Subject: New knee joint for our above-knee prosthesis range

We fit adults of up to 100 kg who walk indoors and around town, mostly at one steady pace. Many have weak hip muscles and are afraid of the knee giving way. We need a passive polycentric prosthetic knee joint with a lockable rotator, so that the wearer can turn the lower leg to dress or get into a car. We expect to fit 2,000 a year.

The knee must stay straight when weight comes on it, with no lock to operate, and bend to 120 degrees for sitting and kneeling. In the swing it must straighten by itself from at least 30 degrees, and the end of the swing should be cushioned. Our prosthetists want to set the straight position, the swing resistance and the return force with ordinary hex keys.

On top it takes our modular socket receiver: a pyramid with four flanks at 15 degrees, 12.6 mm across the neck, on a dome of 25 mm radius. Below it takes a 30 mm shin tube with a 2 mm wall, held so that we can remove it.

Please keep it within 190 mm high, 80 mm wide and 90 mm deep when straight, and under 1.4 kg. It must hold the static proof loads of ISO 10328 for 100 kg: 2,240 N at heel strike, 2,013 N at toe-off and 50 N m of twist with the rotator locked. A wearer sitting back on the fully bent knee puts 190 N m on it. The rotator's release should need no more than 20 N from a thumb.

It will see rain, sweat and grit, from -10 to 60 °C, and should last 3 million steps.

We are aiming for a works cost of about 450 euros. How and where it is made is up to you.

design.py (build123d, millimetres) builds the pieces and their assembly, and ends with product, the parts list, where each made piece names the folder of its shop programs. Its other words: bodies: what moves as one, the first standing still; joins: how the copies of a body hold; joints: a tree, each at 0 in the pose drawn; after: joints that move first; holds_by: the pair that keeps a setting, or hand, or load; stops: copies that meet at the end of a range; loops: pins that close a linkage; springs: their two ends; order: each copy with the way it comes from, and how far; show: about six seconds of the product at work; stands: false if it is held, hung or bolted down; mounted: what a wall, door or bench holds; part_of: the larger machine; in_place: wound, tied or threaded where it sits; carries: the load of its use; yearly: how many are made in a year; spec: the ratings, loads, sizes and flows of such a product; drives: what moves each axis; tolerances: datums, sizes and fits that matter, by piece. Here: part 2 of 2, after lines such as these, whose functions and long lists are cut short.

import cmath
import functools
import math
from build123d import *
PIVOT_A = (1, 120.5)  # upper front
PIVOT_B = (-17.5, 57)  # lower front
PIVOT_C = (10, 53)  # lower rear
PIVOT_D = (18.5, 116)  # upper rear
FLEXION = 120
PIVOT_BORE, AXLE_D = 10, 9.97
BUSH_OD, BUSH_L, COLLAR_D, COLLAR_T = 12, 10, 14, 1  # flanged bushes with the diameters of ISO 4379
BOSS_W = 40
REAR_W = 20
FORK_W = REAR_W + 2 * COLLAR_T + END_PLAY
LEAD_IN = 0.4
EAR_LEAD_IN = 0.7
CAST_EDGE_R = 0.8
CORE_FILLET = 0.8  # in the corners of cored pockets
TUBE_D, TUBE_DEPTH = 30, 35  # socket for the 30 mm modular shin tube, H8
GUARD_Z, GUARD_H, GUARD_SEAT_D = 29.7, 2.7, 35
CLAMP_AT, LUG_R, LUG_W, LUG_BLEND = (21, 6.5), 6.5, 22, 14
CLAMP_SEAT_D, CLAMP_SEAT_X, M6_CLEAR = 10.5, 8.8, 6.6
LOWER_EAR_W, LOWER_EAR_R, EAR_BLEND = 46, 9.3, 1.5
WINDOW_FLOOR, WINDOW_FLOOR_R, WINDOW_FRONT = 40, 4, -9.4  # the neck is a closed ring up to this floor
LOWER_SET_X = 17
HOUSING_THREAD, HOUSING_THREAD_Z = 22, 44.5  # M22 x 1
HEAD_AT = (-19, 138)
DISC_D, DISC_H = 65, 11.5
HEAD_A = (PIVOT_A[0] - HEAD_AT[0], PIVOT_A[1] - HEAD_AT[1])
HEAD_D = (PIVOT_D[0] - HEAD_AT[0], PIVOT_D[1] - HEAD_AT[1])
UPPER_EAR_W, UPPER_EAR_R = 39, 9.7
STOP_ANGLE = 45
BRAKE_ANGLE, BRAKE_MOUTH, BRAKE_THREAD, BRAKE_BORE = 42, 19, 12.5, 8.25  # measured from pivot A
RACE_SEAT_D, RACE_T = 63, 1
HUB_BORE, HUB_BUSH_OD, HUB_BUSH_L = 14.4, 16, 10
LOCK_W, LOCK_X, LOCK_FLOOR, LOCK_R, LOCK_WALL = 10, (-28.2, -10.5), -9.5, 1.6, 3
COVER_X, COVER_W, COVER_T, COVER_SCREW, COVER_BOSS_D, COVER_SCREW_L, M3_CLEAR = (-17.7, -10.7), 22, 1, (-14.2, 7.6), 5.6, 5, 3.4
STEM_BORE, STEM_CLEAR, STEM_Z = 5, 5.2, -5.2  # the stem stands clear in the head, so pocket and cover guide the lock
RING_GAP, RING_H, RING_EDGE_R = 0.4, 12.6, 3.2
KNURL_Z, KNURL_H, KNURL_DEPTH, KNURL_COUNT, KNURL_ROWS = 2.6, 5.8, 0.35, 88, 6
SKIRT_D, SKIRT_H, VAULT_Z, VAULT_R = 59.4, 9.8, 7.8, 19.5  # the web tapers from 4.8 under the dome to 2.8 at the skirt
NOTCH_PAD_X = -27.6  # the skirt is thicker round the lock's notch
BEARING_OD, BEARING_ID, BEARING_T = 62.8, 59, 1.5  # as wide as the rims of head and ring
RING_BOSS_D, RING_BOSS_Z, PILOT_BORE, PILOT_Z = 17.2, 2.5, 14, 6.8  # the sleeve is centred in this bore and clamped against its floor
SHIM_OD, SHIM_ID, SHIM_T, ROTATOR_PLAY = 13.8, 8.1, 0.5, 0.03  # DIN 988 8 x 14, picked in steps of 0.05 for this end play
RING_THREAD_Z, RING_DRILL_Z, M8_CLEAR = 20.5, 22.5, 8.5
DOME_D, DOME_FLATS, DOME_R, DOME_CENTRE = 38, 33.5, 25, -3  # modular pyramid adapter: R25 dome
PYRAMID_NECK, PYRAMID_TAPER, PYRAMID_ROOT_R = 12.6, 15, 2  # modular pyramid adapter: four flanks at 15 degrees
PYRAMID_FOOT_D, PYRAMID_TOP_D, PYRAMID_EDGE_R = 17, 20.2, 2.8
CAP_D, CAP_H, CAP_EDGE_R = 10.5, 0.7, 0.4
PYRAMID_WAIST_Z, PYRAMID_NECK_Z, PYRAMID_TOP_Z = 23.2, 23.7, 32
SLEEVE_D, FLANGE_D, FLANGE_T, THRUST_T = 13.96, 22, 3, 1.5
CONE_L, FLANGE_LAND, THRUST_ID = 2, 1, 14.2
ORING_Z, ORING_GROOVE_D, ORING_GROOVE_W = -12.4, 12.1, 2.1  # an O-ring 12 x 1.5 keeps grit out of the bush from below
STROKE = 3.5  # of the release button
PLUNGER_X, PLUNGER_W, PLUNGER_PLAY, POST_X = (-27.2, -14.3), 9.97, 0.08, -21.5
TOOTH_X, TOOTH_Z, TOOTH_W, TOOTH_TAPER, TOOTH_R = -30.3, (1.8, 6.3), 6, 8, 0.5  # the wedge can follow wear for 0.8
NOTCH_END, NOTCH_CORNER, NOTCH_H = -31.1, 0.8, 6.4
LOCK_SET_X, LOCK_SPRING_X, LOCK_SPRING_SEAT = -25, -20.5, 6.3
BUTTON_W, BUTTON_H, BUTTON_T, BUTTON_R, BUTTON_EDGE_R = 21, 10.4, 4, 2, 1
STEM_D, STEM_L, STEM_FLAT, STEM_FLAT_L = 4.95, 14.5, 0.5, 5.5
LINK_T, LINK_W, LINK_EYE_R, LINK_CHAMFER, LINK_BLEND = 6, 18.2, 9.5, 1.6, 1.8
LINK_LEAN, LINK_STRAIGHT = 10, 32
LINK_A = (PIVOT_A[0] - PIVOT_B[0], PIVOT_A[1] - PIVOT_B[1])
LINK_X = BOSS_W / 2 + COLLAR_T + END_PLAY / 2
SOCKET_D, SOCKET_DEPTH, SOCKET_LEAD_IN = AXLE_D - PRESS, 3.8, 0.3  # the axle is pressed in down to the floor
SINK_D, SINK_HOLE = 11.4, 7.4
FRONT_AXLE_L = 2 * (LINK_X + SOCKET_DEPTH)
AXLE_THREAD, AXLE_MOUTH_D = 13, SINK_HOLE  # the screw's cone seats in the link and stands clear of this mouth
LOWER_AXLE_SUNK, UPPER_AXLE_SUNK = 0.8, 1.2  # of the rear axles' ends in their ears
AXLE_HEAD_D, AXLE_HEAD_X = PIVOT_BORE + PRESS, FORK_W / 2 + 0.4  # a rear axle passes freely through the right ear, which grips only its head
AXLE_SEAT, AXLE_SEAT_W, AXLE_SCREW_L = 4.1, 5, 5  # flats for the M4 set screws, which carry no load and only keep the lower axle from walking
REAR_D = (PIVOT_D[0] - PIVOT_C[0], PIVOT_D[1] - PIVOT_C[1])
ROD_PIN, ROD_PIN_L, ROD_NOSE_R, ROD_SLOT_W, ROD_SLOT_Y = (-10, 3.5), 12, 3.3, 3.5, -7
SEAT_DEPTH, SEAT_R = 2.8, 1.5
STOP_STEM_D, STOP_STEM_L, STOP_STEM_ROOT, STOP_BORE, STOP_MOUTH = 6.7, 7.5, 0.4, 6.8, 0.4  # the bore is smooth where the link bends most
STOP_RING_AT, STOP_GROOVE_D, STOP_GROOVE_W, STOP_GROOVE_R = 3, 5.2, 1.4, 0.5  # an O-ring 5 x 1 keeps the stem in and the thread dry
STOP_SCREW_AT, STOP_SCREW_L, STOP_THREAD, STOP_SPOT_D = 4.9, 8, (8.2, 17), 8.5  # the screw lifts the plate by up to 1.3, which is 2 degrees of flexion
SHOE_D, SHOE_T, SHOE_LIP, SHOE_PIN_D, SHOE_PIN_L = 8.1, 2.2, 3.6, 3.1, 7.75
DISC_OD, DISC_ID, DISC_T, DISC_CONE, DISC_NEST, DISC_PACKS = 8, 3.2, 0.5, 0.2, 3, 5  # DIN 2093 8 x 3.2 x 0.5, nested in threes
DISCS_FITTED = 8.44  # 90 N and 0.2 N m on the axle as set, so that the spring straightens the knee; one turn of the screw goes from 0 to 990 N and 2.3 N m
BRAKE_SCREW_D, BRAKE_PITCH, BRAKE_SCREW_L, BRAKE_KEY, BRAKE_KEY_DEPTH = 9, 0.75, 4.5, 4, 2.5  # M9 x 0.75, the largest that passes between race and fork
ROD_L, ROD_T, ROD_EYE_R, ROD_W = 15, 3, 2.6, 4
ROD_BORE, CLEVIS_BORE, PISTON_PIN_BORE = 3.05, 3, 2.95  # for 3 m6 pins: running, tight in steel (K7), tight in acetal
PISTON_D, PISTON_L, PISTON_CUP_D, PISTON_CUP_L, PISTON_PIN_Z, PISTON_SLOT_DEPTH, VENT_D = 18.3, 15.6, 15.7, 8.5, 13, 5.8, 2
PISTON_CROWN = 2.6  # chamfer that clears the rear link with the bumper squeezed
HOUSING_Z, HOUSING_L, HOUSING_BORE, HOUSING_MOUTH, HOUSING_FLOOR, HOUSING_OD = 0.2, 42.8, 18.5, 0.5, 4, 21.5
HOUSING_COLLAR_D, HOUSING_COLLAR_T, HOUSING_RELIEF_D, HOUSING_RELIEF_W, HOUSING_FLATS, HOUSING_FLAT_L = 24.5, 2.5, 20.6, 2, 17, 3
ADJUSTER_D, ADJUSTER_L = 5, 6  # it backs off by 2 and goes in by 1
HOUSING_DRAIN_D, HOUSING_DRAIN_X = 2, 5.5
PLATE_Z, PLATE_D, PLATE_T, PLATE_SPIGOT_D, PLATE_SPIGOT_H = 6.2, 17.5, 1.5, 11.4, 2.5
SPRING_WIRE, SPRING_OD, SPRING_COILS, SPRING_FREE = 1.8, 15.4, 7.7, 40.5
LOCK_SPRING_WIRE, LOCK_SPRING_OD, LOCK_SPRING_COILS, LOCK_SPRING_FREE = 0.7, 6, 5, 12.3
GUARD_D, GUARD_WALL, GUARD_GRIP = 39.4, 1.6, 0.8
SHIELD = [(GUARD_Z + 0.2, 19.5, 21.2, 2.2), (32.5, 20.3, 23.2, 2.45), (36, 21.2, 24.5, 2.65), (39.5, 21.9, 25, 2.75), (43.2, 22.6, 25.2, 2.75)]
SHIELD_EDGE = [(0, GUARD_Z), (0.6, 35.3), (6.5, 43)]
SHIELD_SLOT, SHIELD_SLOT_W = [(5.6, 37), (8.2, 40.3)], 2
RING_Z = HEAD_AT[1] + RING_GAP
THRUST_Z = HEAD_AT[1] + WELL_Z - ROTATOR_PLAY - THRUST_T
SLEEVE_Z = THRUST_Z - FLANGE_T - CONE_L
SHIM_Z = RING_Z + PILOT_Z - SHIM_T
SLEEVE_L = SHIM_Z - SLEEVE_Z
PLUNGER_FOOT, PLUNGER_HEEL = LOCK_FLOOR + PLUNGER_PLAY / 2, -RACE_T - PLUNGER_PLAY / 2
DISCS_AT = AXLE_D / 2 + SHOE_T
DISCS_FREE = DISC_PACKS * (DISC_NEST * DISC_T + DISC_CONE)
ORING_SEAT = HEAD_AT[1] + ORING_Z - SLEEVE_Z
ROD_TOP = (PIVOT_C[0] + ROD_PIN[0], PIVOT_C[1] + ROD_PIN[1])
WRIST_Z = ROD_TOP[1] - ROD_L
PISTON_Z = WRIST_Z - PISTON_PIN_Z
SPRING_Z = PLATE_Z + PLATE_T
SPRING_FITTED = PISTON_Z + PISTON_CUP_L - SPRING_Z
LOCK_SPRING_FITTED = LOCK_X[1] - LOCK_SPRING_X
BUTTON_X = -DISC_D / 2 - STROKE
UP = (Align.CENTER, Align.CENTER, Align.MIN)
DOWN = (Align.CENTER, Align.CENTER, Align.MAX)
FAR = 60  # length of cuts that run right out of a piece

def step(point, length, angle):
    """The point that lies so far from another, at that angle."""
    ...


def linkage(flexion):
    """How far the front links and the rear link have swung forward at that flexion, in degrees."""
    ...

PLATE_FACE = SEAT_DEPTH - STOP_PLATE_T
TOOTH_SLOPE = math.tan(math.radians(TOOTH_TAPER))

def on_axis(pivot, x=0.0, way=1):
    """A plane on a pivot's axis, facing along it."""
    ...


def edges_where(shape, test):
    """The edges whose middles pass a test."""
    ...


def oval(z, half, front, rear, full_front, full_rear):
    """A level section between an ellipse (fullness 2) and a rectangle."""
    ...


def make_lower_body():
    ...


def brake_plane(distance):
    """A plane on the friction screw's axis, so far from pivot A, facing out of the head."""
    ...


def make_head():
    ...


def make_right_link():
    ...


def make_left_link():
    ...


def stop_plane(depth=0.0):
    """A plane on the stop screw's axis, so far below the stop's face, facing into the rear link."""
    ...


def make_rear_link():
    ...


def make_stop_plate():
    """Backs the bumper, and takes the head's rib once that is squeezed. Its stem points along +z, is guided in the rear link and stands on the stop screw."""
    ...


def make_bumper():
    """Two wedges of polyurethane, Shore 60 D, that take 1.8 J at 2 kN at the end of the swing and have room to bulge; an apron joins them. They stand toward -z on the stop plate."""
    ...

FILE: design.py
def make_shoe():
    """Rides on axle A, which lies along x through the origin; its pin guides the disc springs, and meets the screw before they lie flat."""
    with BuildPart() as shoe:
        r, pin, tip = SHOE_D / 2, SHOE_PIN_D / 2, DISCS_AT + SHOE_PIN_L
        add(turned((0, SHOE_LIP), (r, SHOE_LIP), (r, DISCS_AT), (pin, DISCS_AT), (pin, tip - LEAD_IN), (pin - LEAD_IN, tip), (0, tip)))
        with Locations(on_axis((0, 0))):
            Cylinder(AXLE_D / 2, FAR, mode=Mode.SUBTRACT)
    return shoe.part


def make_friction_screw():
    """A short plug with a hexagon socket; its flat end, at z = 0, presses the disc springs."""
    with BuildPart() as screw:
        Cylinder(BRAKE_SCREW_D / 2, BRAKE_SCREW_L, align=UP)
        chamfer(screw.edges().filter_by(GeomType.CIRCLE), LEAD_IN)
        add(socket(BRAKE_KEY, BRAKE_KEY_DEPTH, BRAKE_SCREW_L), mode=Mode.SUBTRACT)
    return screw.part


# ================================================================ axles
def make_front_axle():
    with BuildPart() as axle:
        Cylinder(AXLE_D / 2, FRONT_AXLE_L)
        chamfer(axle.edges().filter_by(GeomType.CIRCLE), SOCKET_LEAD_IN)
        Cylinder(2.5, FRONT_AXLE_L, mode=Mode.SUBTRACT)
        with Locations(*[Plane((0, 0, way * FRONT_AXLE_L / 2), x_dir=(1, 0, 0), z_dir=(0, 0, -way)) for way in (1, -1)]):
            Cylinder(3, AXLE_THREAD, align=UP, mode=Mode.SUBTRACT)
            Cone(AXLE_MOUTH_D / 2, 0, AXLE_MOUTH_D / 2, align=UP, mode=Mode.SUBTRACT)
    return axle.part


def rear_axle(length):
    """A solid axle that is pressed into both ears, with retaining compound; its head lies toward +z."""
    r, head, end = AXLE_D / 2, AXLE_HEAD_D / 2, length / 2
    return turned((0, -end), (r - LEAD_IN, -end), (r, LEAD_IN - end), (r, AXLE_HEAD_X - LEAD_IN), (head, AXLE_HEAD_X), (head, end - LEAD_IN), (head - LEAD_IN, end), (0, end))


def make_lower_rear_axle():
    with BuildPart() as axle:
        add(rear_axle(LOWER_EAR_W - 2 * LOWER_AXLE_SUNK))
        with Locations((AXLE_SEAT, 0, LOWER_SET_X), (AXLE_SEAT, 0, -LOWER_SET_X)):
            Box(2, AXLE_D, AXLE_SEAT_W, align=(Align.MIN, Align.CENTER, Align.CENTER), mode=Mode.SUBTRACT)
    return axle.part


def make_upper_rear_axle():
    return rear_axle(UPPER_EAR_W - 2 * UPPER_AXLE_SUNK)


# ================================================================ rotator
def tooth_plan(tip, corner, root):
    """The lock's wedge seen from above, from its tip to its root."""
    half = lambda x: TOOTH_W / 2 + (x - TOOTH_X) * TOOTH_SLOPE
    with BuildSketch() as wedge:
        Polygon((tip, -half(tip)), (root, -half(root)), (root, half(root)), (tip, half(tip)), align=None)
        fillet(wedge.vertices().group_by(Axis.X)[0], corner)
    return wedge.sketch


def dome_z(r, radius=DOME_R):
    return DOME_CENTRE + math.sqrt(radius**2 - r**2)


def ring_outline():
    """Half the section of ring, dome and the pyramid's round head with its low cap."""
    rim, foot, crown = DOME_D / 2, PYRAMID_FOOT_D / 2, PYRAMID_TOP_Z - CAP_H
    with BuildSketch() as half:
        with BuildLine():
            Polyline((0, PYRAMID_TOP_Z), (0, 0), (DISC_D / 2, 0), (DISC_D / 2, RING_H), (rim, RING_H), (rim, dome_z(rim)))
            RadiusArc((rim, dome_z(rim)), (foot, dome_z(foot)), -DOME_R)
            Polyline((foot, dome_z(foot)), (foot, PYRAMID_WAIST_Z), (PYRAMID_TOP_D / 2, crown), (CAP_D / 2, crown), (CAP_D / 2, PYRAMID_TOP_Z), (0, PYRAMID_TOP_Z))
        make_face()
        fillet(half.vertices().group_by(Axis.Y)[-2].sort_by(Axis.X)[-1], PYRAMID_EDGE_R)
        fillet(half.vertices().group_by(Axis.Y)[-1].sort_by(Axis.X)[-1], CAP_EDGE_R)
        fillet(half.vertices().sort_by_distance((foot, dome_z(foot), 0))[0], CAST_EDGE_R)
        fillet(half.vertices().group_by(Axis.X)[-1].sort_by(Axis.Y)[-1], RING_EDGE_R)
    return half.sketch


def ring_blank(stock=0.0):
    """The outside, with the sunk band in which the diamonds stand; stock lies on all but this band."""
    with BuildPart() as ring:
        with BuildSketch(Plane.XZ):
            add(ring_outline())
            if stock:
                offset(amount=stock, kind=Kind.INTERSECTION)
                Rectangle(FAR, 2 * FAR, align=(Align.MIN, Align.CENTER), mode=Mode.INTERSECT)
            with Locations((DISC_D / 2 - KNURL_DEPTH, KNURL_Z + 0.1)):
                Rectangle(1, KNURL_H - 0.2, align=Align.MIN, mode=Mode.SUBTRACT)
        revolve(axis=Axis.Z)
        with Locations(*[(0, side * (DOME_FLATS / 2 + FAR / 2 + stock), RING_H + stock) for side in (1, -1)]):
            Box(FAR, FAR, FAR, align=UP, mode=Mode.SUBTRACT)
    return ring.part


def ring_hollow():
    """The cored room between the ring's skirt and its boss, vaulted under the dome."""
    skirt, boss = SKIRT_D / 2, RING_BOSS_D / 2
    spring = (math.sqrt(VAULT_R**2 - (VAULT_Z - DOME_CENTRE) ** 2), VAULT_Z)
    with BuildPart() as hollow:
        with BuildSketch(Plane.XZ) as half:
            with BuildLine():
                Polyline((boss, dome_z(boss, VAULT_R)), (boss, -1), (skirt, -1), (skirt, SKIRT_H), spring)
                RadiusArc(spring, (boss, dome_z(boss, VAULT_R)), -VAULT_R)
            make_face()
            fillet(half.vertices().sort_by(Axis.Y)[-1], 1.2)
        revolve(axis=Axis.Z)
        with Locations((NOTCH_PAD_X, 0, 0)):
            Box(FAR, FAR, FAR, align=(Align.MIN, Align.CENTER, Align.CENTER), mode=Mode.INTERSECT)
        fillet(edges_where(hollow, lambda p: p.Z > VAULT_Z and math.hypot(p.X, p.Y) > DOME_D / 2 + 5), CORE_FILLET)
    return hollow.part


def knurl(columns=range(KNURL_COUNT)):
    """The flat-topped diamonds round the ring."""
    # they are cast in, as the lathe's knurl gives no pattern so coarse
    rise = KNURL_H / (KNURL_ROWS - 1)
    foot, low, high = 1.35 * rise, 0.43 * rise, 0.92 * rise
    with BuildPart(Location((DISC_D / 2 - KNURL_DEPTH - 0.05, 0, KNURL_Z), (45, 0, -90))) as diamond:
        Wedge(foot, KNURL_DEPTH + 0.03, foot, low, low, high, high, align=(Align.CENTER, Align.MIN, Align.CENTER))
    return [Location((0, 0, row * rise), (0, 0, (k + row % 2 / 2 + 0.25) * 360 / KNURL_COUNT)) * diamond.part for row in range(KNURL_ROWS) for k in columns]


def make_ring():
    """Ring, dome and pyramid are one casting, so no joint lies between the socket's moment and the rotator's bearing."""
    with BuildPart() as ring:
        add(ring_blank())
        chamfer(ring.edges().sort_by(Axis.Z)[0], 0.3)
        add(ring_hollow(), mode=Mode.SUBTRACT)
        # seat of the bearing ring, face of the boss, the sleeve's pilot bore, the M8 thread and its drill
        for d, depth in ((RACE_SEAT_D, BEARING_T - RING_GAP), (RING_BOSS_D + 2, RING_BOSS_Z), (PILOT_BORE, PILOT_Z), (8, RING_THREAD_Z), (6.8, RING_DRILL_Z)):
            Cylinder(d / 2, depth, align=UP, mode=Mode.SUBTRACT)
        with Locations((0, 0, RING_BOSS_Z)):
            Cone(PILOT_BORE / 2 + LEAD_IN, PILOT_BORE / 2, LEAD_IN, align=UP, mode=Mode.SUBTRACT)
        extrude(tooth_plan(NOTCH_END, NOTCH_CORNER, POST_X), amount=NOTCH_H, dir=(0, 0, 1), mode=Mode.SUBTRACT)
        # flanks of the pyramid
        centre = (PYRAMID_NECK / 2 + PYRAMID_ROOT_R, PYRAMID_NECK_Z)
        flank, floor = step(centre, PYRAMID_ROOT_R, 180 - PYRAMID_TAPER), step(centre, PYRAMID_ROOT_R, 270 - PYRAMID_TAPER)
        for side in range(4):
            with BuildSketch(Plane.XZ.rotated((0, 0, 90 * side))):
                with BuildLine():
                    Polyline(flank, step(flank, 12, 90 - PYRAMID_TAPER), step(floor, 4, -PYRAMID_TAPER), floor)
                    RadiusArc(flank, floor, -PYRAMID_ROOT_R)
                make_face()
            extrude(amount=PYRAMID_TOP_D, both=True, mode=Mode.SUBTRACT)
        add(knurl())
    return ring.part


def make_sleeve():
    """A flanged spacer. The central screw clamps it and the shim to the ring, so none of the preload reaches the thrust faces; a thinner shim takes up wear."""
    with BuildPart() as sleeve:
        Cone(SLEEVE_D / 2, FLANGE_D / 2, CONE_L + FLANGE_T - FLANGE_LAND, align=UP)
        with Locations((0, 0, CONE_L + FLANGE_T)):
            Cylinder(FLANGE_D / 2, FLANGE_LAND, align=DOWN)
        with Locations((0, 0, SLEEVE_L)):
            Cylinder(SLEEVE_D / 2, SLEEVE_L - CONE_L, align=DOWN)
        chamfer(sleeve.edges().sort_by(Axis.Z)[-1], LEAD_IN)
        with BuildSketch(Plane.XZ):
            with Locations((ORING_GROOVE_D / 2, ORING_SEAT)):
                Rectangle(2, ORING_GROOVE_W, align=(Align.MIN, Align.CENTER))
        revolve(axis=Axis.Z, mode=Mode.SUBTRACT)
        Cylinder(M8_CLEAR / 2, SLEEVE_L, align=UP, mode=Mode.SUBTRACT)
    return sleeve.part


def annulus(outer, inner, height):
    with BuildPart() as ring:
        Cylinder(outer / 2, height, align=UP)
        Cylinder(inner / 2, height, align=UP, mode=Mode.SUBTRACT)
    return ring.part


def make_race():
    return annulus(BEARING_OD, BEARING_ID, RACE_T)


def make_bearing_ring():
    return annulus(BEARING_OD, BEARING_ID, BEARING_T)


def make_thrust_ring():
    return annulus(FLANGE_D, THRUST_ID, THRUST_T)


def plunger_plan(stock=0.0):
    """The plunger's body seen from above; stock lies on its sides, which are ground."""
    with BuildSketch() as plan:
        with Locations((sum(PLUNGER_X) / 2, 0)):
            Rectangle(PLUNGER_X[1] - PLUNGER_X[0], PLUNGER_W + 2 * stock)
        fillet(plan.vertices(), LOCK_R)
    return plan.sketch


def make_plunger():
    """In the head's coordinates, as it stands when locked."""
    with BuildPart() as plunger:
        with BuildSketch(Plane.XY.offset(PLUNGER_FOOT)):
            add(plunger_plan())
        extrude(amount=TOOTH_Z[0] - PLUNGER_FOOT)
        with Locations((POST_X, 0, PLUNGER_HEEL)):
            Box(FAR, FAR, FAR, align=(Align.MIN, Align.CENTER, Align.MIN), mode=Mode.SUBTRACT)
        with BuildSketch(Plane.XY.offset(TOOTH_Z[0])):
            add(tooth_plan(TOOTH_X, TOOTH_R, POST_X))
        extrude(amount=TOOTH_Z[1] - TOOTH_Z[0])
        with Locations(on_axis((0, STEM_Z), LOCK_SPRING_X)):
            Cylinder(LOCK_SPRING_SEAT / 2, FAR, align=UP, mode=Mode.SUBTRACT)
            Cylinder(STEM_BORE / 2, FAR, mode=Mode.SUBTRACT)
        with Locations((LOCK_SET_X, 0, STEM_Z)):
            Cylinder(1.5, FAR, align=UP, mode=Mode.SUBTRACT)
    return plunger.part


def cover_outline():
    with BuildSketch() as outline:
        with Locations((sum(COVER_X) / 2, 0)):
            RectangleRounded(COVER_X[1] - COVER_X[0], COVER_W, 2)
    return outline.sketch


def make_lock_cover():
    """Holds the plunger's heel down, so that it can't tip when the button is pressed off centre."""
    with BuildPart() as cover:
        extrude(cover_outline(), amount=COVER_T)
        with Locations(*[(COVER_SCREW[0], side * COVER_SCREW[1]) for side in (1, -1)]):
            Cylinder(M3_CLEAR / 2, COVER_T, align=UP, mode=Mode.SUBTRACT)
    return cover.part


def make_button():
    """The stem points along +z from the pad's inner face."""
    with BuildPart() as button:
        with BuildSketch():
            RectangleRounded(BUTTON_W, BUTTON_H, BUTTON_R)
        extrude(amount=-BUTTON_T)
        fillet(button.edges().group_by(Axis.Z)[0], BUTTON_EDGE_R)
        Cylinder(STEM_D / 2, STEM_L, align=UP)
        chamfer(button.edges().sort_by(Axis.Z)[-1], LEAD_IN)
        with Locations((0, STEM_D / 2 - STEM_FLAT, STEM_L)):
            Box(STEM_D, STEM_D, STEM_FLAT_L, align=(Align.CENTER, Align.MIN, Align.MAX), mode=Mode.SUBTRACT)
    return button.part


def make_lock_spring():
    return annulus(LOCK_SPRING_OD, LOCK_SPRING_OD - 2 * LOCK_SPRING_WIRE, LOCK_SPRING_FITTED)


# ================================================================ extension assist
def make_housing():
    shoulder = TUBE_DEPTH - HOUSING_Z
    with BuildPart() as housing:
        with BuildSketch(Plane.XZ):
            r, c, g, t = HOUSING_OD / 2, HOUSING_COLLAR_D / 2, HOUSING_RELIEF_D / 2, HOUSING_THREAD / 2
            Polygon((ADJUSTER_D / 2, 0), (r - LEAD_IN, 0), (r, LEAD_IN), (r, shoulder - HOUSING_COLLAR_T), (c, shoulder - HOUSING_COLLAR_T), (c, shoulder), (g, shoulder), (g, shoulder + HOUSING_RELIEF_W),
                    (t, shoulder + HOUSING_RELIEF_W), (t, HOUSING_L - EAR_LEAD_IN), (t - EAR_LEAD_IN, HOUSING_L), (HOUSING_BORE / 2 + HOUSING_MOUTH, HOUSING_L), (HOUSING_BORE / 2, HOUSING_L - HOUSING_MOUTH),
                    (HOUSING_BORE / 2, HOUSING_FLOOR), (ADJUSTER_D / 2, HOUSING_FLOOR), align=None)
        revolve(axis=Axis.Z)
        with BuildSketch():
            Circle(HOUSING_COLLAR_D)
            RegularPolygon(HOUSING_FLATS / 2, 6, major_radius=False, mode=Mode.SUBTRACT)
        extrude(amount=HOUSING_FLAT_L, mode=Mode.SUBTRACT)
        with PolarLocations(HOUSING_DRAIN_X, 2):
            Cylinder(HOUSING_DRAIN_D / 2, HOUSING_FLOOR, align=UP, mode=Mode.SUBTRACT)
    return housing.part


def make_piston():
    with BuildPart() as piston:
        Cylinder(PISTON_D / 2, PISTON_L, align=UP)
        chamfer(piston.edges().sort_by(Axis.Z)[0], 0.5)
        chamfer(piston.edges().sort_by(Axis.Z)[-1], PISTON_CROWN)
        Cylinder(PISTON_CUP_D / 2, PISTON_CUP_L, align=UP, mode=Mode.SUBTRACT)
        Cylinder(VENT_D / 2, PISTON_L, align=UP, mode=Mode.SUBTRACT)
        with Locations((0, 0, PISTON_L)):
            Box(ROD_SLOT_W, FAR, PISTON_SLOT_DEPTH, align=DOWN, mode=Mode.SUBTRACT)
        with Locations(on_axis((0, PISTON_PIN_Z))):
            Cylinder(PISTON_PIN_BORE / 2, FAR, mode=Mode.SUBTRACT)
    return piston.part


def rod_outline():
    with BuildSketch() as outline:
        with Locations((0, 0), (0, ROD_L)):
            Circle(ROD_EYE_R)
        Rectangle(ROD_W, ROD_L, align=(Align.CENTER, Align.MIN))
        fillet([v for v in outline.vertices() if abs(abs(v.X) - ROD_W / 2) < 0.01], 2)
    return outline.sketch


def make_push_rod():
    with BuildPart() as rod:
        extrude(rod_outline(), amount=ROD_T, dir=(0, 0, 1))
        with Locations((0, 0), (0, ROD_L)):
            Cylinder(ROD_BORE / 2, ROD_T, align=UP, mode=Mode.SUBTRACT)
    return rod.part


def make_force_plate():
    with BuildPart() as plate:
        Cylinder(PLATE_D / 2, PLATE_T, align=UP)
        Cylinder(PLATE_SPIGOT_D / 2, PLATE_T + PLATE_SPIGOT_H, align=UP)
        chamfer(plate.edges().sort_by(Axis.Z)[-1], 0.5)
    return plate.part


def make_extension_spring():
    return annulus(SPRING_OD, SPRING_OD - 2 * SPRING_WIRE, SPRING_FITTED)


# ================================================================ guard
@functools.cache
def shield(wall=0.0):
    """The guard's shield as a solid, or with a wall the room inside it."""
    rows = [(z, half - wall, GUARD_D / 2 - 0.5 - wall, rear - wall, 2, full) for z, half, rear, full in SHIELD]
    with BuildPart() as solid:
        loft([oval(*row) for row in rows])
    return solid.part


def make_guard():
    with BuildPart() as room:
        add(shield(GUARD_WALL))
        split(bisect_by=Plane.XY.offset(GUARD_Z + GUARD_H - 0.2))
    with BuildPart() as guard:
        add(shield())
        add(room.part, mode=Mode.SUBTRACT)
        with BuildSketch(Plane.YZ):
            Polygon((FAR, GUARD_Z), (FAR, SHIELD_EDGE[-1][1]), *SHIELD_EDGE[::-1], align=None)
            SlotArc(Edge.make_line(*SHIELD_SLOT), SHIELD_SLOT_W, mode=Mode.SUBTRACT)
        extrude(amount=FAR, both=True, mode=Mode.INTERSECT)
        with BuildPart() as band:
            with Locations((0, 0, GUARD_Z)):
                Cylinder(GUARD_D / 2, GUARD_H, align=UP)
            fillet(band.edges().filter_by(GeomType.CIRCLE), 0.5)
        Cylinder((GUARD_SEAT_D - GUARD_GRIP) / 2, FAR, align=UP, mode=Mode.SUBTRACT)
    return guard.part


# ================================================================ bought parts
def socket(across_flats, depth, top):
    with BuildPart() as key:
        with BuildSketch(Plane.XY.offset(top)):
            RegularPolygon(across_flats / 2, 6, major_radius=False)
        extrude(amount=-depth)
    return key.part


def turned(*points):
    with BuildPart() as part:
        with BuildSketch(Plane.XZ):
            Polygon(*points, align=None)
        revolve(axis=Axis.Z)
    return part.part


def make_pivot_screw():
    """DIN 7991 M6 x 14."""
    with BuildPart() as screw:
        add(turned((0, -14), (2.4, -14), (3, -13.4), (3, -3.3), (6, -0.3), (6, -0.1), (5.9, 0), (0, 0)))
        add(socket(4, 2.5, 0), mode=Mode.SUBTRACT)
    return screw.part


def make_clamp_screw():
    """ISO 4762 M6 x 20, with a knurled head."""
    with BuildPart() as screw:
        add(turned((0, -20), (2.4, -20), (3, -19.4), (3, 0), (5, 0), (5, 5.4), (4.5, 6), (0, 6)))
        add(socket(5, 3.3, 6), mode=Mode.SUBTRACT)
        with BuildSketch(Plane.XY.offset(0.4)):
            with PolarLocations(5.1, 32):
                RegularPolygon(0.3, 4)
        extrude(amount=4.2, mode=Mode.SUBTRACT)
    return screw.part


def make_button_screw(d, length):
    """ISO 7380, M8 or M3."""
    rim, high, key, deep = {8: (7, 4.4, 5, 2.6), 3: (2.85, 1.65, 2, 1.04)}[d]
    r, crown, tip = d / 2, 0.58 * key, 0.075 * d
    with BuildPart() as screw:
        with BuildSketch(Plane.XZ):
            with BuildLine():
                Polyline((crown, high), (0, high), (0, -length), (r - tip, -length), (r, tip - length), (r, 0), (rim, 0), (rim, 0.15 * high))
                ThreePointArc((rim, 0.15 * high), (0.77 * rim, 0.66 * high), (crown, high))
            make_face()
        revolve(axis=Axis.Z)
        add(socket(key, deep, high), mode=Mode.SUBTRACT)
    return screw.part

def make_set_screw(d, length):
    """ISO 4026, from its top face."""
    tip = min(0.12 * d, 0.6)
    with BuildPart() as screw:
        add(turned((0, -length), (d / 2 - tip, -length), (d / 2, tip - length), (d / 2, 0), (0, 0)))
        add(socket(d / 2, 0.39 * min(length, 1.3 * d), 0), mode=Mode.SUBTRACT)
    return screw.part


def make_disc_springs():
    """The stack as pressed; its packs face each other in turn, with a wide rim on the shoe."""
    pitch, pack, inner, outer = DISCS_FITTED / DISC_PACKS, DISC_NEST * DISC_T, DISC_ID / 2, DISC_OD / 2
    with BuildPart() as stack:
        with BuildSketch(Plane.XZ):
            for k in range(DISC_PACKS):
                low, high = (outer, inner) if k % 2 == 0 else (inner, outer)
                foot, top, land = k * pitch, (k + 1) * pitch, math.copysign(0.2, high - low)
                Polygon((low, foot), (low + land, foot), (high, top - pack), (high, top), (high - land, top), (low, foot + pack), align=None)
        revolve(axis=Axis.Z)
    return stack.part


def make_pin(length):
    """ISO 2338, 3 mm."""
    return turned((0, 0), (1.2, 0), (1.5, 0.3), (1.5, length - 0.3), (1.2, length), (0, length))


def make_bush(bore, outer, length):
    """ISO 3547, PTFE-lined, as fitted."""
    r, o = bore / 2 + 0.005, outer / 2 + 0.015
    return turned((r + 0.2, 0), (o - 0.2, 0), (o, 0.5), (o, length - 0.5), (o - 0.2, length), (r + 0.2, length), (r, length - 0.2), (r, 0.2))


def make_flanged_bush():
    """As fitted; the flange lies below z = 0."""
    r, o, c, end = PIVOT_BORE / 2 + 0.005, BUSH_OD / 2 + 0.015, COLLAR_D / 2, BUSH_L - COLLAR_T
    return turned((r + 0.3, -COLLAR_T), (c - 0.3, -COLLAR_T), (c, 0.3 - COLLAR_T), (c, 0), (o, 0), (o, end - 0.5), (o - 0.2, end), (r + 0.3, end), (r, end - 0.3), (r, 0.3 - COLLAR_T))


def make_shim():
    return annulus(SHIM_OD, SHIM_ID, SHIM_T)


def make_o_ring(bore, cord):
    with BuildPart() as ring:
        Torus((bore + cord) / 2, cord / 2)
    return ring.part


if __name__ == "__main__":
    head_place = Pos(0, *HEAD_AT)
    rear_place = Pos(0, *PIVOT_C)
    rotator = lambda z: Pos(0, HEAD_AT[0], z)
    along = lambda pivot, x=0.0, way=1: on_axis(pivot, x, way).location
    sides = (1, -1)
    front_axle, pivot_screw, axle_screw, cover_screw = make_front_axle(), make_pivot_screw(), make_set_screw(4, AXLE_SCREW_L), make_button_screw(3, COVER_SCREW_L)
    bush, pivots = make_flanged_bush(), ((PIVOT_A, BOSS_W), (PIVOT_B, BOSS_W), (PIVOT_D, REAR_W), (PIVOT_C, REAR_W))
    brake = lambda distance: head_place * brake_plane(distance).location
    stop = lambda depth: rear_place * stop_plane(depth).location
    screw_top = LINK_X + LINK_T + (12 - SINK_D) / 2 + 0.3
    set_top = AXLE_SEAT + AXLE_SCREW_L
    stem = (HEAD_AT[0], HEAD_AT[1] + STEM_Z)

    assembly = Compound(children=[
        Location() * make_lower_body(),  # Lower body-1
        head_place * make_head(),  # Head-1
        Pos(LINK_X, *PIVOT_B) * make_right_link(),  # Right front link-1
        Pos(-LINK_X, *PIVOT_B) * make_left_link(),  # Left front link-1
        rear_place * make_rear_link(),  # Rear link-1
        Location() * make_guard(),  # Guard band-1
        rotator(RING_Z) * make_ring(),  # Knurled ring with pyramid-1
        along(stem, BUTTON_X) * make_button(),  # Release button-1
        *[along(pivot) * front_axle for pivot in (PIVOT_A, PIVOT_B)],  # Front axle
        along(PIVOT_C) * Rot(0, 0, 90) * make_lower_rear_axle(),  # Lower rear axle-1
        along(PIVOT_D) * make_upper_rear_axle(),  # Upper rear axle-1
        *[along(pivot, side * screw_top, side) * Rot(0, 0, 30) * pivot_screw for pivot in (PIVOT_A, PIVOT_B) for side in sides],  # Pivot screw with thread lock
        along(CLAMP_AT, CLAMP_SEAT_X) * make_clamp_screw(),  # Clamp screw-1
        *[along(pivot, side * width / 2, -side) * bush for pivot, width in pivots for side in sides],  # Pivot bush
        *[Pos(side * LOWER_SET_X, PIVOT_C[0], PIVOT_C[1] + set_top) * axle_screw for side in sides],  # Axle set screw with thread lock
        brake(0) * make_shoe(),  # Friction shoe-1
        brake(DISCS_AT) * make_disc_springs(),  # Disc spring stack-1
        brake(DISCS_AT + DISCS_FITTED) * make_friction_screw(),  # Friction screw with nylon patch-1
        stop(PLATE_FACE) * make_bumper(),  # Extension bumper-1
        stop(PLATE_FACE) * make_stop_plate(),  # Stop plate-1
        stop(SEAT_DEPTH + STOP_RING_AT) * make_o_ring(5, 1),  # Stop O-ring-1
        stop(SEAT_DEPTH + STOP_STEM_L + STOP_SCREW_L) * make_set_screw(8, STOP_SCREW_L),  # Stop screw with nylon patch-1
        along((0, WRIST_Z), -ROD_T / 2) * make_push_rod(),  # Push rod-1
        *[along(at, -ROD_PIN_L / 2) * make_pin(ROD_PIN_L) for at in (ROD_TOP, (0, WRIST_Z))],  # Rod pin
        Pos(0, 0, PISTON_Z) * make_piston(),  # Piston-1
        Pos(0, 0, SPRING_Z) * make_extension_spring(),  # Extension spring-1
        Pos(0, 0, PLATE_Z) * make_force_plate(),  # Force plate-1
        Pos(0, 0, HOUSING_Z) * make_housing(),  # Spring housing-1
        Pos(0, 0, PLATE_Z - ADJUSTER_L) * Rot(180, 0, 0) * make_set_screw(ADJUSTER_D, ADJUSTER_L),  # Spring adjuster with nylon patch-1
        head_place * Pos(0, 0, -RACE_T) * make_race(),  # Race-1
        head_place * make_bearing_ring(),  # Bearing ring-1
        head_place * Pos(0, 0, -RACE_T - HUB_BUSH_L) * make_bush(14, HUB_BUSH_OD, HUB_BUSH_L),  # Rotator bush-1
        rotator(THRUST_Z) * make_thrust_ring(),  # Thrust ring-1
        rotator(SHIM_Z) * make_shim(),  # Shim-1
        rotator(SLEEVE_Z) * make_sleeve(),  # Securing sleeve-1
        head_place * Pos(0, 0, ORING_Z) * make_o_ring(12, 1.5),  # O-ring-1
        rotator(SLEEVE_Z) * Rot(180, 0, 0) * make_button_screw(8, 40),  # Central screw with thread lock-1
        head_place * make_plunger(),  # Lock plunger-1
        head_place * Pos(0, 0, -RACE_T) * make_lock_cover(),  # Lock cover-1
        *[head_place * Pos(COVER_SCREW[0], side * COVER_SCREW[1], COVER_T - RACE_T) * cover_screw for side in sides],  # Cover screw with thread lock
        along(stem, LOCK_SPRING_X) * make_lock_spring(),  # Lock spring-1
        Pos(LOCK_SET_X, HEAD_AT[0], stem[1] + STEM_D / 2 - STEM_FLAT + 8) * make_set_screw(3, 8),  # Button set screw with thread lock-1
    ])

FULL_FLEXION = round(FLEXION + linkage(FLEXION)[0], 1)  # the head's turn on the front links, which swing forward as the knee bends
BLASTED = {"material": "stainless steel 420", "finish": "#a19c8d stainless steel"}
BRIGHT = {"material": "stainless steel 420", "finish": "stainless steel"}


def copies(name, *numbers):
    return [f"{name}-{n}" for n in numbers]


def thread(d, pitch, start, end, male=False):
    return {"male": male, "d": d, "pitch": pitch, "from": list(start), "to": list(end)}


def honed(width, pivot, d, side=1, size="H7"):
    return {"at": [side * (width / 2 - 3), *pivot], "d": d, "size": size, "position": 0.05, "ra": 0.8}


def ear_bores(width, pivot):
    return [honed(width, pivot, d, side, "H6") for d, side in ((PIVOT_BORE, 1), (SOCKET_D, -1))]


def held(point, band=0.02):
    return {"at": list(point), "place": band}


def thrust_faces(width, pivot):
    """The two faces on which a pivot's bush flanges bear."""
    return [held((side * width / 2, pivot[0], pivot[1] - COLLAR_D / 2)) for side in (1, -1)]


def lock_flanks(lift):
    """The flanks of tooth or notch; at their limits the wedge seats 0.3 nearer or further."""
    return [held((TOOTH_X + 1, side * (TOOTH_W / 2 + TOOTH_SLOPE), sum(TOOTH_Z) / 2 - lift)) for side in (1, -1)]


def put(name, way, travel=30):
    return {"put": [name], "from": list(way), "travel": travel}


def pair(name, first, travel=30):
    """A right and a left copy, each from its own side."""
    return [put(f"{name}-{first}", (1, 0, 0), travel), put(f"{name}-{first + 1}", (-1, 0, 0), travel)]


TOP, BELOW, FRONT, RIGHT, LEFT = (0, 0, 1), (0, 0, -1), (0, -1, 0), (1, 0, 0), (-1, 0, 0)
SHOULDER, UNDER_SHOULDER = ((0, *step((0, 0), way, STOP_ANGLE + 90)) for way in (1, -1))
AXLE_SCREW, PIVOT_SCREW, RING = "Axle set screw with thread lock", "Pivot screw with thread lock", "Knurled ring with pyramid-1"
FRICTION_SCREW, STOP_SCREW, ADJUSTER, COVER_SCREWS = "Friction screw with nylon patch", "Stop screw with nylon patch", "Spring adjuster with nylon patch", "Cover screw with thread lock"
BRAKE_WAY = (0, *step((0, 0), 1, BRAKE_ANGLE))

# The knee is passive: no motor, sensor, board or cable.
product = {
    "name": "Passive polycentric four-bar prosthetic knee joint with rotator",
    "yearly": 2000,
    "pieces": {
        "Lower body": {"folder": "lower_body", **BLASTED, "threads": [thread(HOUSING_THREAD, 1, (0, 0, TUBE_DEPTH), (0, 0, WINDOW_FLOOR))]},
        "Head": {"folder": "head", **BLASTED, "threads": [thread(BRAKE_SCREW_D, BRAKE_PITCH, brake_plane(BRAKE_MOUTH).origin, brake_plane(BRAKE_THREAD).origin)]},
        "Right front link": {"folder": "right_link", **BLASTED},
        "Left front link": {"folder": "left_link", **BLASTED},
        "Rear link": {"folder": "rear_link", **BRIGHT, "finish": "#80827d stainless steel"},
        "Knurled ring with pyramid": {"folder": "ring", **BLASTED},
        "Release button": {"folder": "button", "material": "aluminium 6061-T6", "finish": "#a19c8d aluminium"},
        "Guard band": {"folder": "guard", "material": "rubber EPDM", "finish": "black rubber"},
        "Extension bumper": {"folder": "bumper", "material": "TPU", "finish": "black rubber"},
        "Stop plate": {"folder": "stop_plate", **BRIGHT},
        "Front axle": {"folder": "front_axle", **BRIGHT},
        "Lower rear axle": {"folder": "lower_rear_axle", **BRIGHT},
        "Upper rear axle": {"folder": "upper_rear_axle", **BRIGHT},
        "Friction shoe": {"folder": "shoe", "material": "phenolic laminate", "finish": "brown plastic"},  # grips dry steel with a friction of 0.3, and doesn't creep
        FRICTION_SCREW: {"folder": "friction_screw", "material": "stainless steel 303", "finish": "stainless steel",  # the patch, DIN 267-28, keeps its grip when the screw is reset
                         "threads": [thread(BRAKE_SCREW_D, BRAKE_PITCH, (0, 0, 0), (0, 0, BRAKE_SCREW_L), True)]},
        "Push rod": {"folder": "push_rod", "material": "phosphor bronze", "finish": "bronze"},
        "Piston": {"folder": "piston", "material": "acetal (POM)", "finish": "white plastic"},
        "Extension spring": {"folder": "extension_spring", "material": "stainless steel 17-7 PH", "finish": "stainless steel"},  # aged after coiling
        "Force plate": {"folder": "force_plate", "material": "acetal (POM)", "finish": "white plastic"},
        "Spring housing": {"folder": "housing", "material": "aluminium 6061-T6", "finish": "aluminium",  # screwed home with thread lock
                           "threads": [thread(HOUSING_THREAD, 1, (0, 0, TUBE_DEPTH - HOUSING_Z + HOUSING_RELIEF_W), (0, 0, HOUSING_L), True), thread(ADJUSTER_D, 0.8, (0, 0, 0), (0, 0, HOUSING_FLOOR))]},
        "Race": {"folder": "race", "material": "stainless spring steel 301", "finish": "stainless steel"},
        "Bearing ring": {"folder": "bearing_ring", "material": "phosphor bronze", "finish": "bronze"},  # greased, as are the thrust ring and the plunger
        "Thrust ring": {"folder": "thrust_ring", "material": "phosphor bronze", "finish": "bronze"},
        "Securing sleeve": {"folder": "sleeve", **BLASTED},
        "Lock plunger": {"folder": "plunger", **BRIGHT},
        "Lock cover": {"folder": "lock_cover", "material": "stainless spring steel 301", "finish": "stainless steel"},
        "Lock spring": {"folder": "lock_spring", "material": "stainless steel 304", "finish": "stainless steel"},
        PIVOT_SCREW: {"bought": "countersunk socket screw DIN 7991 M6 x 14, A4-80", "material": "stainless steel 316", "finish": BLASTED["finish"], "grams": 3.8,
                      "threads": [thread(6, 1, (0, 0, -3.3), (0, 0, -14), True)]},
        "Clamp screw": {"bought": "ISO4762 M6x20", "material": "alloy steel 42CrMo4", "finish": "#a19c8d nickel"},  # class 12.9, plated, for 15 N m
        "Central screw with thread lock": {"bought": "ISO7380 M8x40", "finish": BLASTED["finish"]},  # A4-80 at 18 N m: 12 kN, against 7 kN that the flexion stop's load pulls with
        AXLE_SCREW: {"bought": f"ISO4026 M4x{AXLE_SCREW_L}", "finish": "stainless steel"},
        "Disc spring stack": {"bought": f"{DISC_NEST * DISC_PACKS} disc springs DIN 2093 8 x 3.2 x 0.5, stainless, in threes, free height {DISCS_FREE:g}", "material": "stainless spring steel 301",
                              "finish": "stainless steel", "grams": 2.5},
        "Shim": {"bought": f"shim ring DIN 988 8 x 14 x {SHIM_T}, stainless", "material": "stainless spring steel 301", "finish": "stainless steel", "grams": 0.4},
        COVER_SCREWS: {"bought": f"ISO7380 M3x{COVER_SCREW_L}", "finish": "stainless steel"},
        STOP_SCREW: {"bought": f"ISO4026 M8x{STOP_SCREW_L}", "material": "alloy steel 42CrMo4", "finish": "nickel"},  # class 45H, plated; its patch is as the friction screw's
        "Button set screw with thread lock": {"bought": "ISO4026 M3x8", "finish": "stainless steel"},
        ADJUSTER: {"bought": f"ISO4026 M{ADJUSTER_D}x{ADJUSTER_L}", "finish": "stainless steel"},
        "Rod pin": {"bought": f"ISO2338 3x{ROD_PIN_L}", "finish": "stainless steel"},
        "Pivot bush": {"bought": f"flanged bush 10 x 12 x {BUSH_L}, flange 14 x 1 h9, CuSn8 with graphite pockets", "material": "phosphor bronze", "finish": "bronze", "grams": 3.3},
        "Rotator bush": {"bought": "PTFE-lined bronze bush 14 x 16 x 10, ISO 3547", "material": "phosphor bronze", "finish": "bronze", "grams": 3.7},
        "O-ring": {"bought": "ORING 12x1.5", "material": "rubber NBR", "finish": "black rubber"},
        "Stop O-ring": {"bought": "ORING 5x1", "material": "rubber NBR", "finish": "black rubber"},
    },
    # The bearing ring and the thrust ring float; each is listed with one of its neighbours
    "bodies": {
        "shank": ["Lower body-1"],
        "front links": ["Right front link-1", "Left front link-1", *copies("Front axle", 1, 2), *copies(PIVOT_SCREW, 1, 2, 3, 4)],
        "head": ["Head-1", "Upper rear axle-1", *copies("Pivot bush", 1, 2), "Race-1", "Rotator bush-1", "Lock spring-1", "Lock cover-1", *copies(COVER_SCREWS, 1, 2),
                 "Friction shoe-1", "Disc spring stack-1", f"{FRICTION_SCREW}-1"],
        "rear link": ["Rear link-1", *copies("Pivot bush", 5, 6, 7, 8), "Extension bumper-1", "Stop plate-1", "Stop O-ring-1", f"{STOP_SCREW}-1", "Rod pin-1"],
        "push rod": ["Push rod-1"],
        "piston": ["Piston-1", "Rod pin-2"],
        "rotator": [RING, "Bearing ring-1", "Thrust ring-1", "Securing sleeve-1", "Shim-1", "O-ring-1", "Central screw with thread lock-1"],
        "lock": ["Lock plunger-1", "Release button-1", "Button set screw with thread lock-1"],
    },
    "joins": [
        *[[bush, seat, "press"] for seat, first in (("Head-1", 1), ("Lower body-1", 3), ("Rear link-1", 5), ("Rear link-1", 7)) for bush in copies("Pivot bush", first, first + 1)],
        *[[axle, link, "press"] for axle in copies("Front axle", 1, 2) for link in ("Right front link-1", "Left front link-1")],
        ["Lower rear axle-1", "Lower body-1", "press"],
        ["Upper rear axle-1", "Head-1", "press"],
        ["Rotator bush-1", "Head-1", "press"],
        ["Rod pin-1", "Rear link-1", "press"],
        ["Rod pin-2", "Piston-1", "press"],
        ["Extension bumper-1", "Stop plate-1", "press"],
        *[["Stop O-ring-1", seat, "press"] for seat in ("Stop plate-1", "Rear link-1")],  # it is squeezed by a fifth, and slides when the stop screw lifts the plate
        ["Guard band-1", "Lower body-1", "press"],  # it grips its groove by its own stretch
    ],
    # Four joints follow flexion through the loops and have no range of their own, though none turns all round: the lower front pivot
    # swings 32 degrees, the lower rear pivot 45, the rod pivot 46, and the piston slides 8. The settings of stop, friction and spring are no joints
    "joints": [
        {"name": "lower front pivot", "type": "hinge", "on": "shank", "moves": "front links", "at": [0, *PIVOT_B], "axis": [1, 0, 0]},
        {"name": "flexion", "type": "hinge", "on": "front links", "moves": "head", "at": [0, *PIVOT_A], "axis": [-1, 0, 0], "range": [0, FULL_FLEXION],
         "holds_by": "load"},  # the thigh swings it, the wearer's weight and the spring hold it straight, and the friction shoe damps it
        {"name": "lower rear pivot", "type": "hinge", "on": "shank", "moves": "rear link", "at": [0, *PIVOT_C], "axis": [1, 0, 0]},
        {"name": "rod pivot", "type": "hinge", "on": "rear link", "moves": "push rod", "at": [0, *ROD_TOP], "axis": [1, 0, 0]},
        {"name": "assist piston", "type": "slide", "on": "shank", "moves": "piston", "at": [0, 0, WRIST_Z], "axis": [0, 0, -1]},
        {"name": "release", "type": "slide", "on": "head", "moves": "lock", "at": [BUTTON_X, HEAD_AT[0], HEAD_AT[1] + STEM_Z], "axis": [1, 0, 0], "range": [0, STROKE]},
        {"name": "rotation", "type": "hinge", "on": "head", "moves": "rotator", "at": [0, *HEAD_AT], "axis": [0, 0, 1], "after": {"release": STROKE},
         "holds_by": ["Lock plunger-1", RING]},
    ],
    "drives": [],
    "loops": [
        {"between": ["head", "rear link"], "at": [0, *PIVOT_D], "axis": [1, 0, 0]},
        {"between": ["push rod", "piston"], "at": [0, 0, WRIST_Z], "axis": [1, 0, 0]},
    ],
    "stops": [
        {"joint": "flexion", "at": 0, "between": ["Head-1", "Extension bumper-1"]},
        {"joint": "flexion", "at": FULL_FLEXION, "between": ["Head-1", "Rear link-1"]},
        {"joint": "release", "at": 0, "between": ["Lock plunger-1", RING]},
        {"joint": "release", "at": STROKE, "between": ["Release button-1", "Head-1"]},
    ],
    "springs": [
        {"copy": "Extension spring-1", "from": ["shank", [0, 0, SPRING_Z]], "to": ["piston", [0, 0, SPRING_Z + SPRING_FITTED]]},
        {"copy": "Lock spring-1", "from": ["head", [LOCK_X[1], HEAD_AT[0], HEAD_AT[1] + STEM_Z]], "to": ["lock", [LOCK_SPRING_X, HEAD_AT[0], HEAD_AT[1] + STEM_Z]]},
    ],
    "order": [
        {"group": "head unit", "steps": [
            {"put": ["Head-1"]}, *pair("Pivot bush", 1), put("Rotator bush-1", TOP), put("Race-1", TOP), put("Bearing ring-1", TOP),
            {"group": "plunger", "steps": [{"put": ["Lock plunger-1"]}, put("Lock spring-1", RIGHT)]}, put("@plunger", TOP),
            put("Release button-1", LEFT), put("Button set screw with thread lock-1", TOP), put("Lock cover-1", TOP), {"put": copies(COVER_SCREWS, 1, 2), "from": list(TOP), "travel": 20}, put(RING, TOP),
            {"group": "sleeve", "steps": [{"put": ["Securing sleeve-1"]}, put("Thrust ring-1", TOP, 40), put("O-ring-1", TOP, 40), put("Shim-1", TOP)]}, put("@sleeve", BELOW, 50),
            put("Central screw with thread lock-1", BELOW, 60)]},
        {"group": "rear link unit", "steps": [
            {"put": ["Rear link-1"]}, *pair("Pivot bush", 5), *pair("Pivot bush", 7),
            {"group": "stop", "steps": [{"put": ["Stop plate-1"]}, put("Stop O-ring-1", UNDER_SHOULDER), put("Extension bumper-1", SHOULDER)]},
            put("@stop", SHOULDER), put(f"{STOP_SCREW}-1", UNDER_SHOULDER),
            put("Push rod-1", FRONT), put("Rod pin-1", RIGHT), put("Piston-1", BELOW), put("Rod pin-2", RIGHT)]},
        {"put": ["Lower body-1"]}, *pair("Pivot bush", 3),
        {"put": ["Guard band-1"], "in_place": "opened"},  # a closed ring, stretched over the clamp
        put("Clamp screw-1", RIGHT),  # left loose until the shin tube is in
        put("@rear link unit", TOP, 60), put("Lower rear axle-1", RIGHT, 60), {"put": copies(AXLE_SCREW, 1, 2), "from": list(TOP), "travel": 20},
        put("@head unit", FRONT, 60), put("Upper rear axle-1", RIGHT, 60),
        # the left link takes both axles on the press, and goes through the bushes as one; the right link is pressed on last
        {"group": "link frame", "steps": [
            {"put": ["Left front link-1"]}, put("Front axle-1", RIGHT), put("Front axle-2", RIGHT), {"put": copies(PIVOT_SCREW, 2, 4), "from": list(LEFT), "travel": 30}]},
        put("@link frame", LEFT, 70), put("Right front link-1", RIGHT), {"put": copies(PIVOT_SCREW, 1, 3), "from": list(RIGHT), "travel": 30},
        {"group": "brake", "steps": [{"put": ["Friction shoe-1"]}, put("Disc spring stack-1", BRAKE_WAY)]}, put("@brake", BRAKE_WAY), put(f"{FRICTION_SCREW}-1", BRAKE_WAY),
        {"group": "spring unit", "steps": [{"put": ["Spring housing-1"]}, put(f"{ADJUSTER}-1", BELOW), put("Force plate-1", TOP, 50), put("Extension spring-1", TOP, 50)]},
        put("@spring unit", BELOW, 60),
    ],
    "show": [
        {"move": {"flexion": 88}, "seconds": 0.8}, {"move": {"flexion": 0}, "seconds": 0.7},
        {"move": {"flexion": 125}, "seconds": 1.2}, {"move": {"flexion": 109}, "seconds": 0.4},
        {"move": {"release": STROKE}, "seconds": 0.3}, {"move": {"rotation": 360}, "seconds": 1.6}, {"move": {"release": 0}, "seconds": 0.3},
        {"move": {"flexion": 0}, "seconds": 1},
    ],
    # Widths, socket depths and axle lengths are held so that each pivot has 0.02 to 0.2 of end play without picking
    "tolerances": {
        "Lower body": {"general": "ISO 2768-mK", "datums": [[TUBE_D / 2 - 2, 0, TUBE_DEPTH], [TUBE_D / 2, 0, TUBE_DEPTH / 2]],
                       "features": [{"at": [TUBE_D / 2, 0, TUBE_DEPTH / 2], "size": "H8"}, honed(BOSS_W, PIVOT_B, BUSH_OD), *ear_bores(LOWER_EAR_W, PIVOT_C),
                                    *thrust_faces(BOSS_W, PIVOT_B), *thrust_faces(FORK_W, PIVOT_C)]},
        "Head": {"general": "ISO 2768-mK", "datums": [[RACE_SEAT_D / 2 - 1, 0, -RACE_T], [HUB_BUSH_OD / 2, 0, -HUB_BUSH_L / 2]],
                 "features": [{"at": [HUB_BUSH_OD / 2, 0, -HUB_BUSH_L / 2], "size": "H7"}, honed(BOSS_W, HEAD_A, BUSH_OD), *ear_bores(UPPER_EAR_W, HEAD_D),
                              *thrust_faces(BOSS_W, HEAD_A), *thrust_faces(FORK_W, HEAD_D),
                              *[held((POST_X, side * LOCK_W / 2, STEM_Z), 0.01) for side in (1, -1)], held((POST_X, 0, LOCK_FLOOR))]},
        "Rear link": {"general": "ISO 2768-mK", "features": [honed(REAR_W, (0, 0), BUSH_OD), honed(REAR_W, REAR_D, BUSH_OD), *thrust_faces(REAR_W, REAR_D),
                                                             *[{"at": [side * ROD_PIN_L / 3, *ROD_PIN], "d": CLEVIS_BORE, "size": [-0.01, 0]} for side in (1, -1)]]},
        **{link: {"general": "ISO 2768-mK", "datums": [[0, *step((0, 0), LINK_STRAIGHT, 90 - LINK_LEAN)]],
                  "features": [feature for y, z in ((0, 0), LINK_A) for feature in (
                      {"at": [side * SOCKET_DEPTH / 2, y, z], "d": SOCKET_D, "size": "H6", "position": 0.02}, held((side * SOCKET_DEPTH, y + SOCKET_D / 2 - 0.6, z)))]}
           for link, side in (("Right front link", 1), ("Left front link", -1))},
        "Front axle": {"general": "ISO 2768-mK", "features": [{"at": [AXLE_D / 2, 0, 0], "size": "h5", "ra": 0.4}, *[held((AXLE_D / 2 - 0.8, 0, side * FRONT_AXLE_L / 2)) for side in (1, -1)]]},
        **{axle: {"general": "ISO 2768-mK", "features": [{"at": [-d / 2, 0, z], "size": size, "ra": 0.4} for d, z in ((AXLE_D, 0), (AXLE_HEAD_D, AXLE_HEAD_X + 2))]}
           for axle, size in (("Lower rear axle", "js5"), ("Upper rear axle", [0, 0.006]))},  # the upper one is held tighter, as it has no set screws
        "Lock plunger": {"general": "ISO 2768-fH", "features": [
            *[held((POST_X, side * PLUNGER_W / 2, STEM_Z), 0.005) for side in (1, -1)], *[held((COVER_SCREW[0] - 2, 0, z)) for z in (PLUNGER_FOOT, PLUNGER_HEEL)], *lock_flanks(0)]},
        "Knurled ring with pyramid": {"general": "ISO 2768-mK", "features": [*lock_flanks(RING_GAP), {"at": [PILOT_BORE / 2, 0, PILOT_Z - 2], "size": "H7"}]},
    },
    "carries": [{"on": [RING], "newtons": 1000}],  # a wearer of 100 kg
    "stands": False,
    "mounted": ["Lower body-1"],  # on the shin tube; the socket's receiver grips the pyramid
    "part_of": "above-knee prosthesis",
    "spec": {
        "grams": 1100,
        "size": [None, None, RING_Z + PYRAMID_TOP_Z],
        "celsius": [-10, 60],
        # static proof loads of ISO 10328, class P5 (100 kg): along the leg, on the slanted lines of heel strike and toe off, and in twist
        "loads": [{"on": RING, "newtons": 2240, "way": [0, 0, -1], "at": [0, HEAD_AT[0], RING_Z + PYRAMID_TOP_Z]},
                  {"on": RING, "newtons": 2240, "way": [-0.19, 0.2, -1], "at": [58, -60, 165]},
                  {"on": RING, "newtons": 2013, "way": [-0.03, -0.11, -1], "at": [36, -66, 165]},
                  {"joint": "rotation", "newton_metres": 50},
                  {"joint": "flexion", "newton_metres": 190}],  # the wearer's whole weight on one knee, sitting back against the flexion stop
    },
}
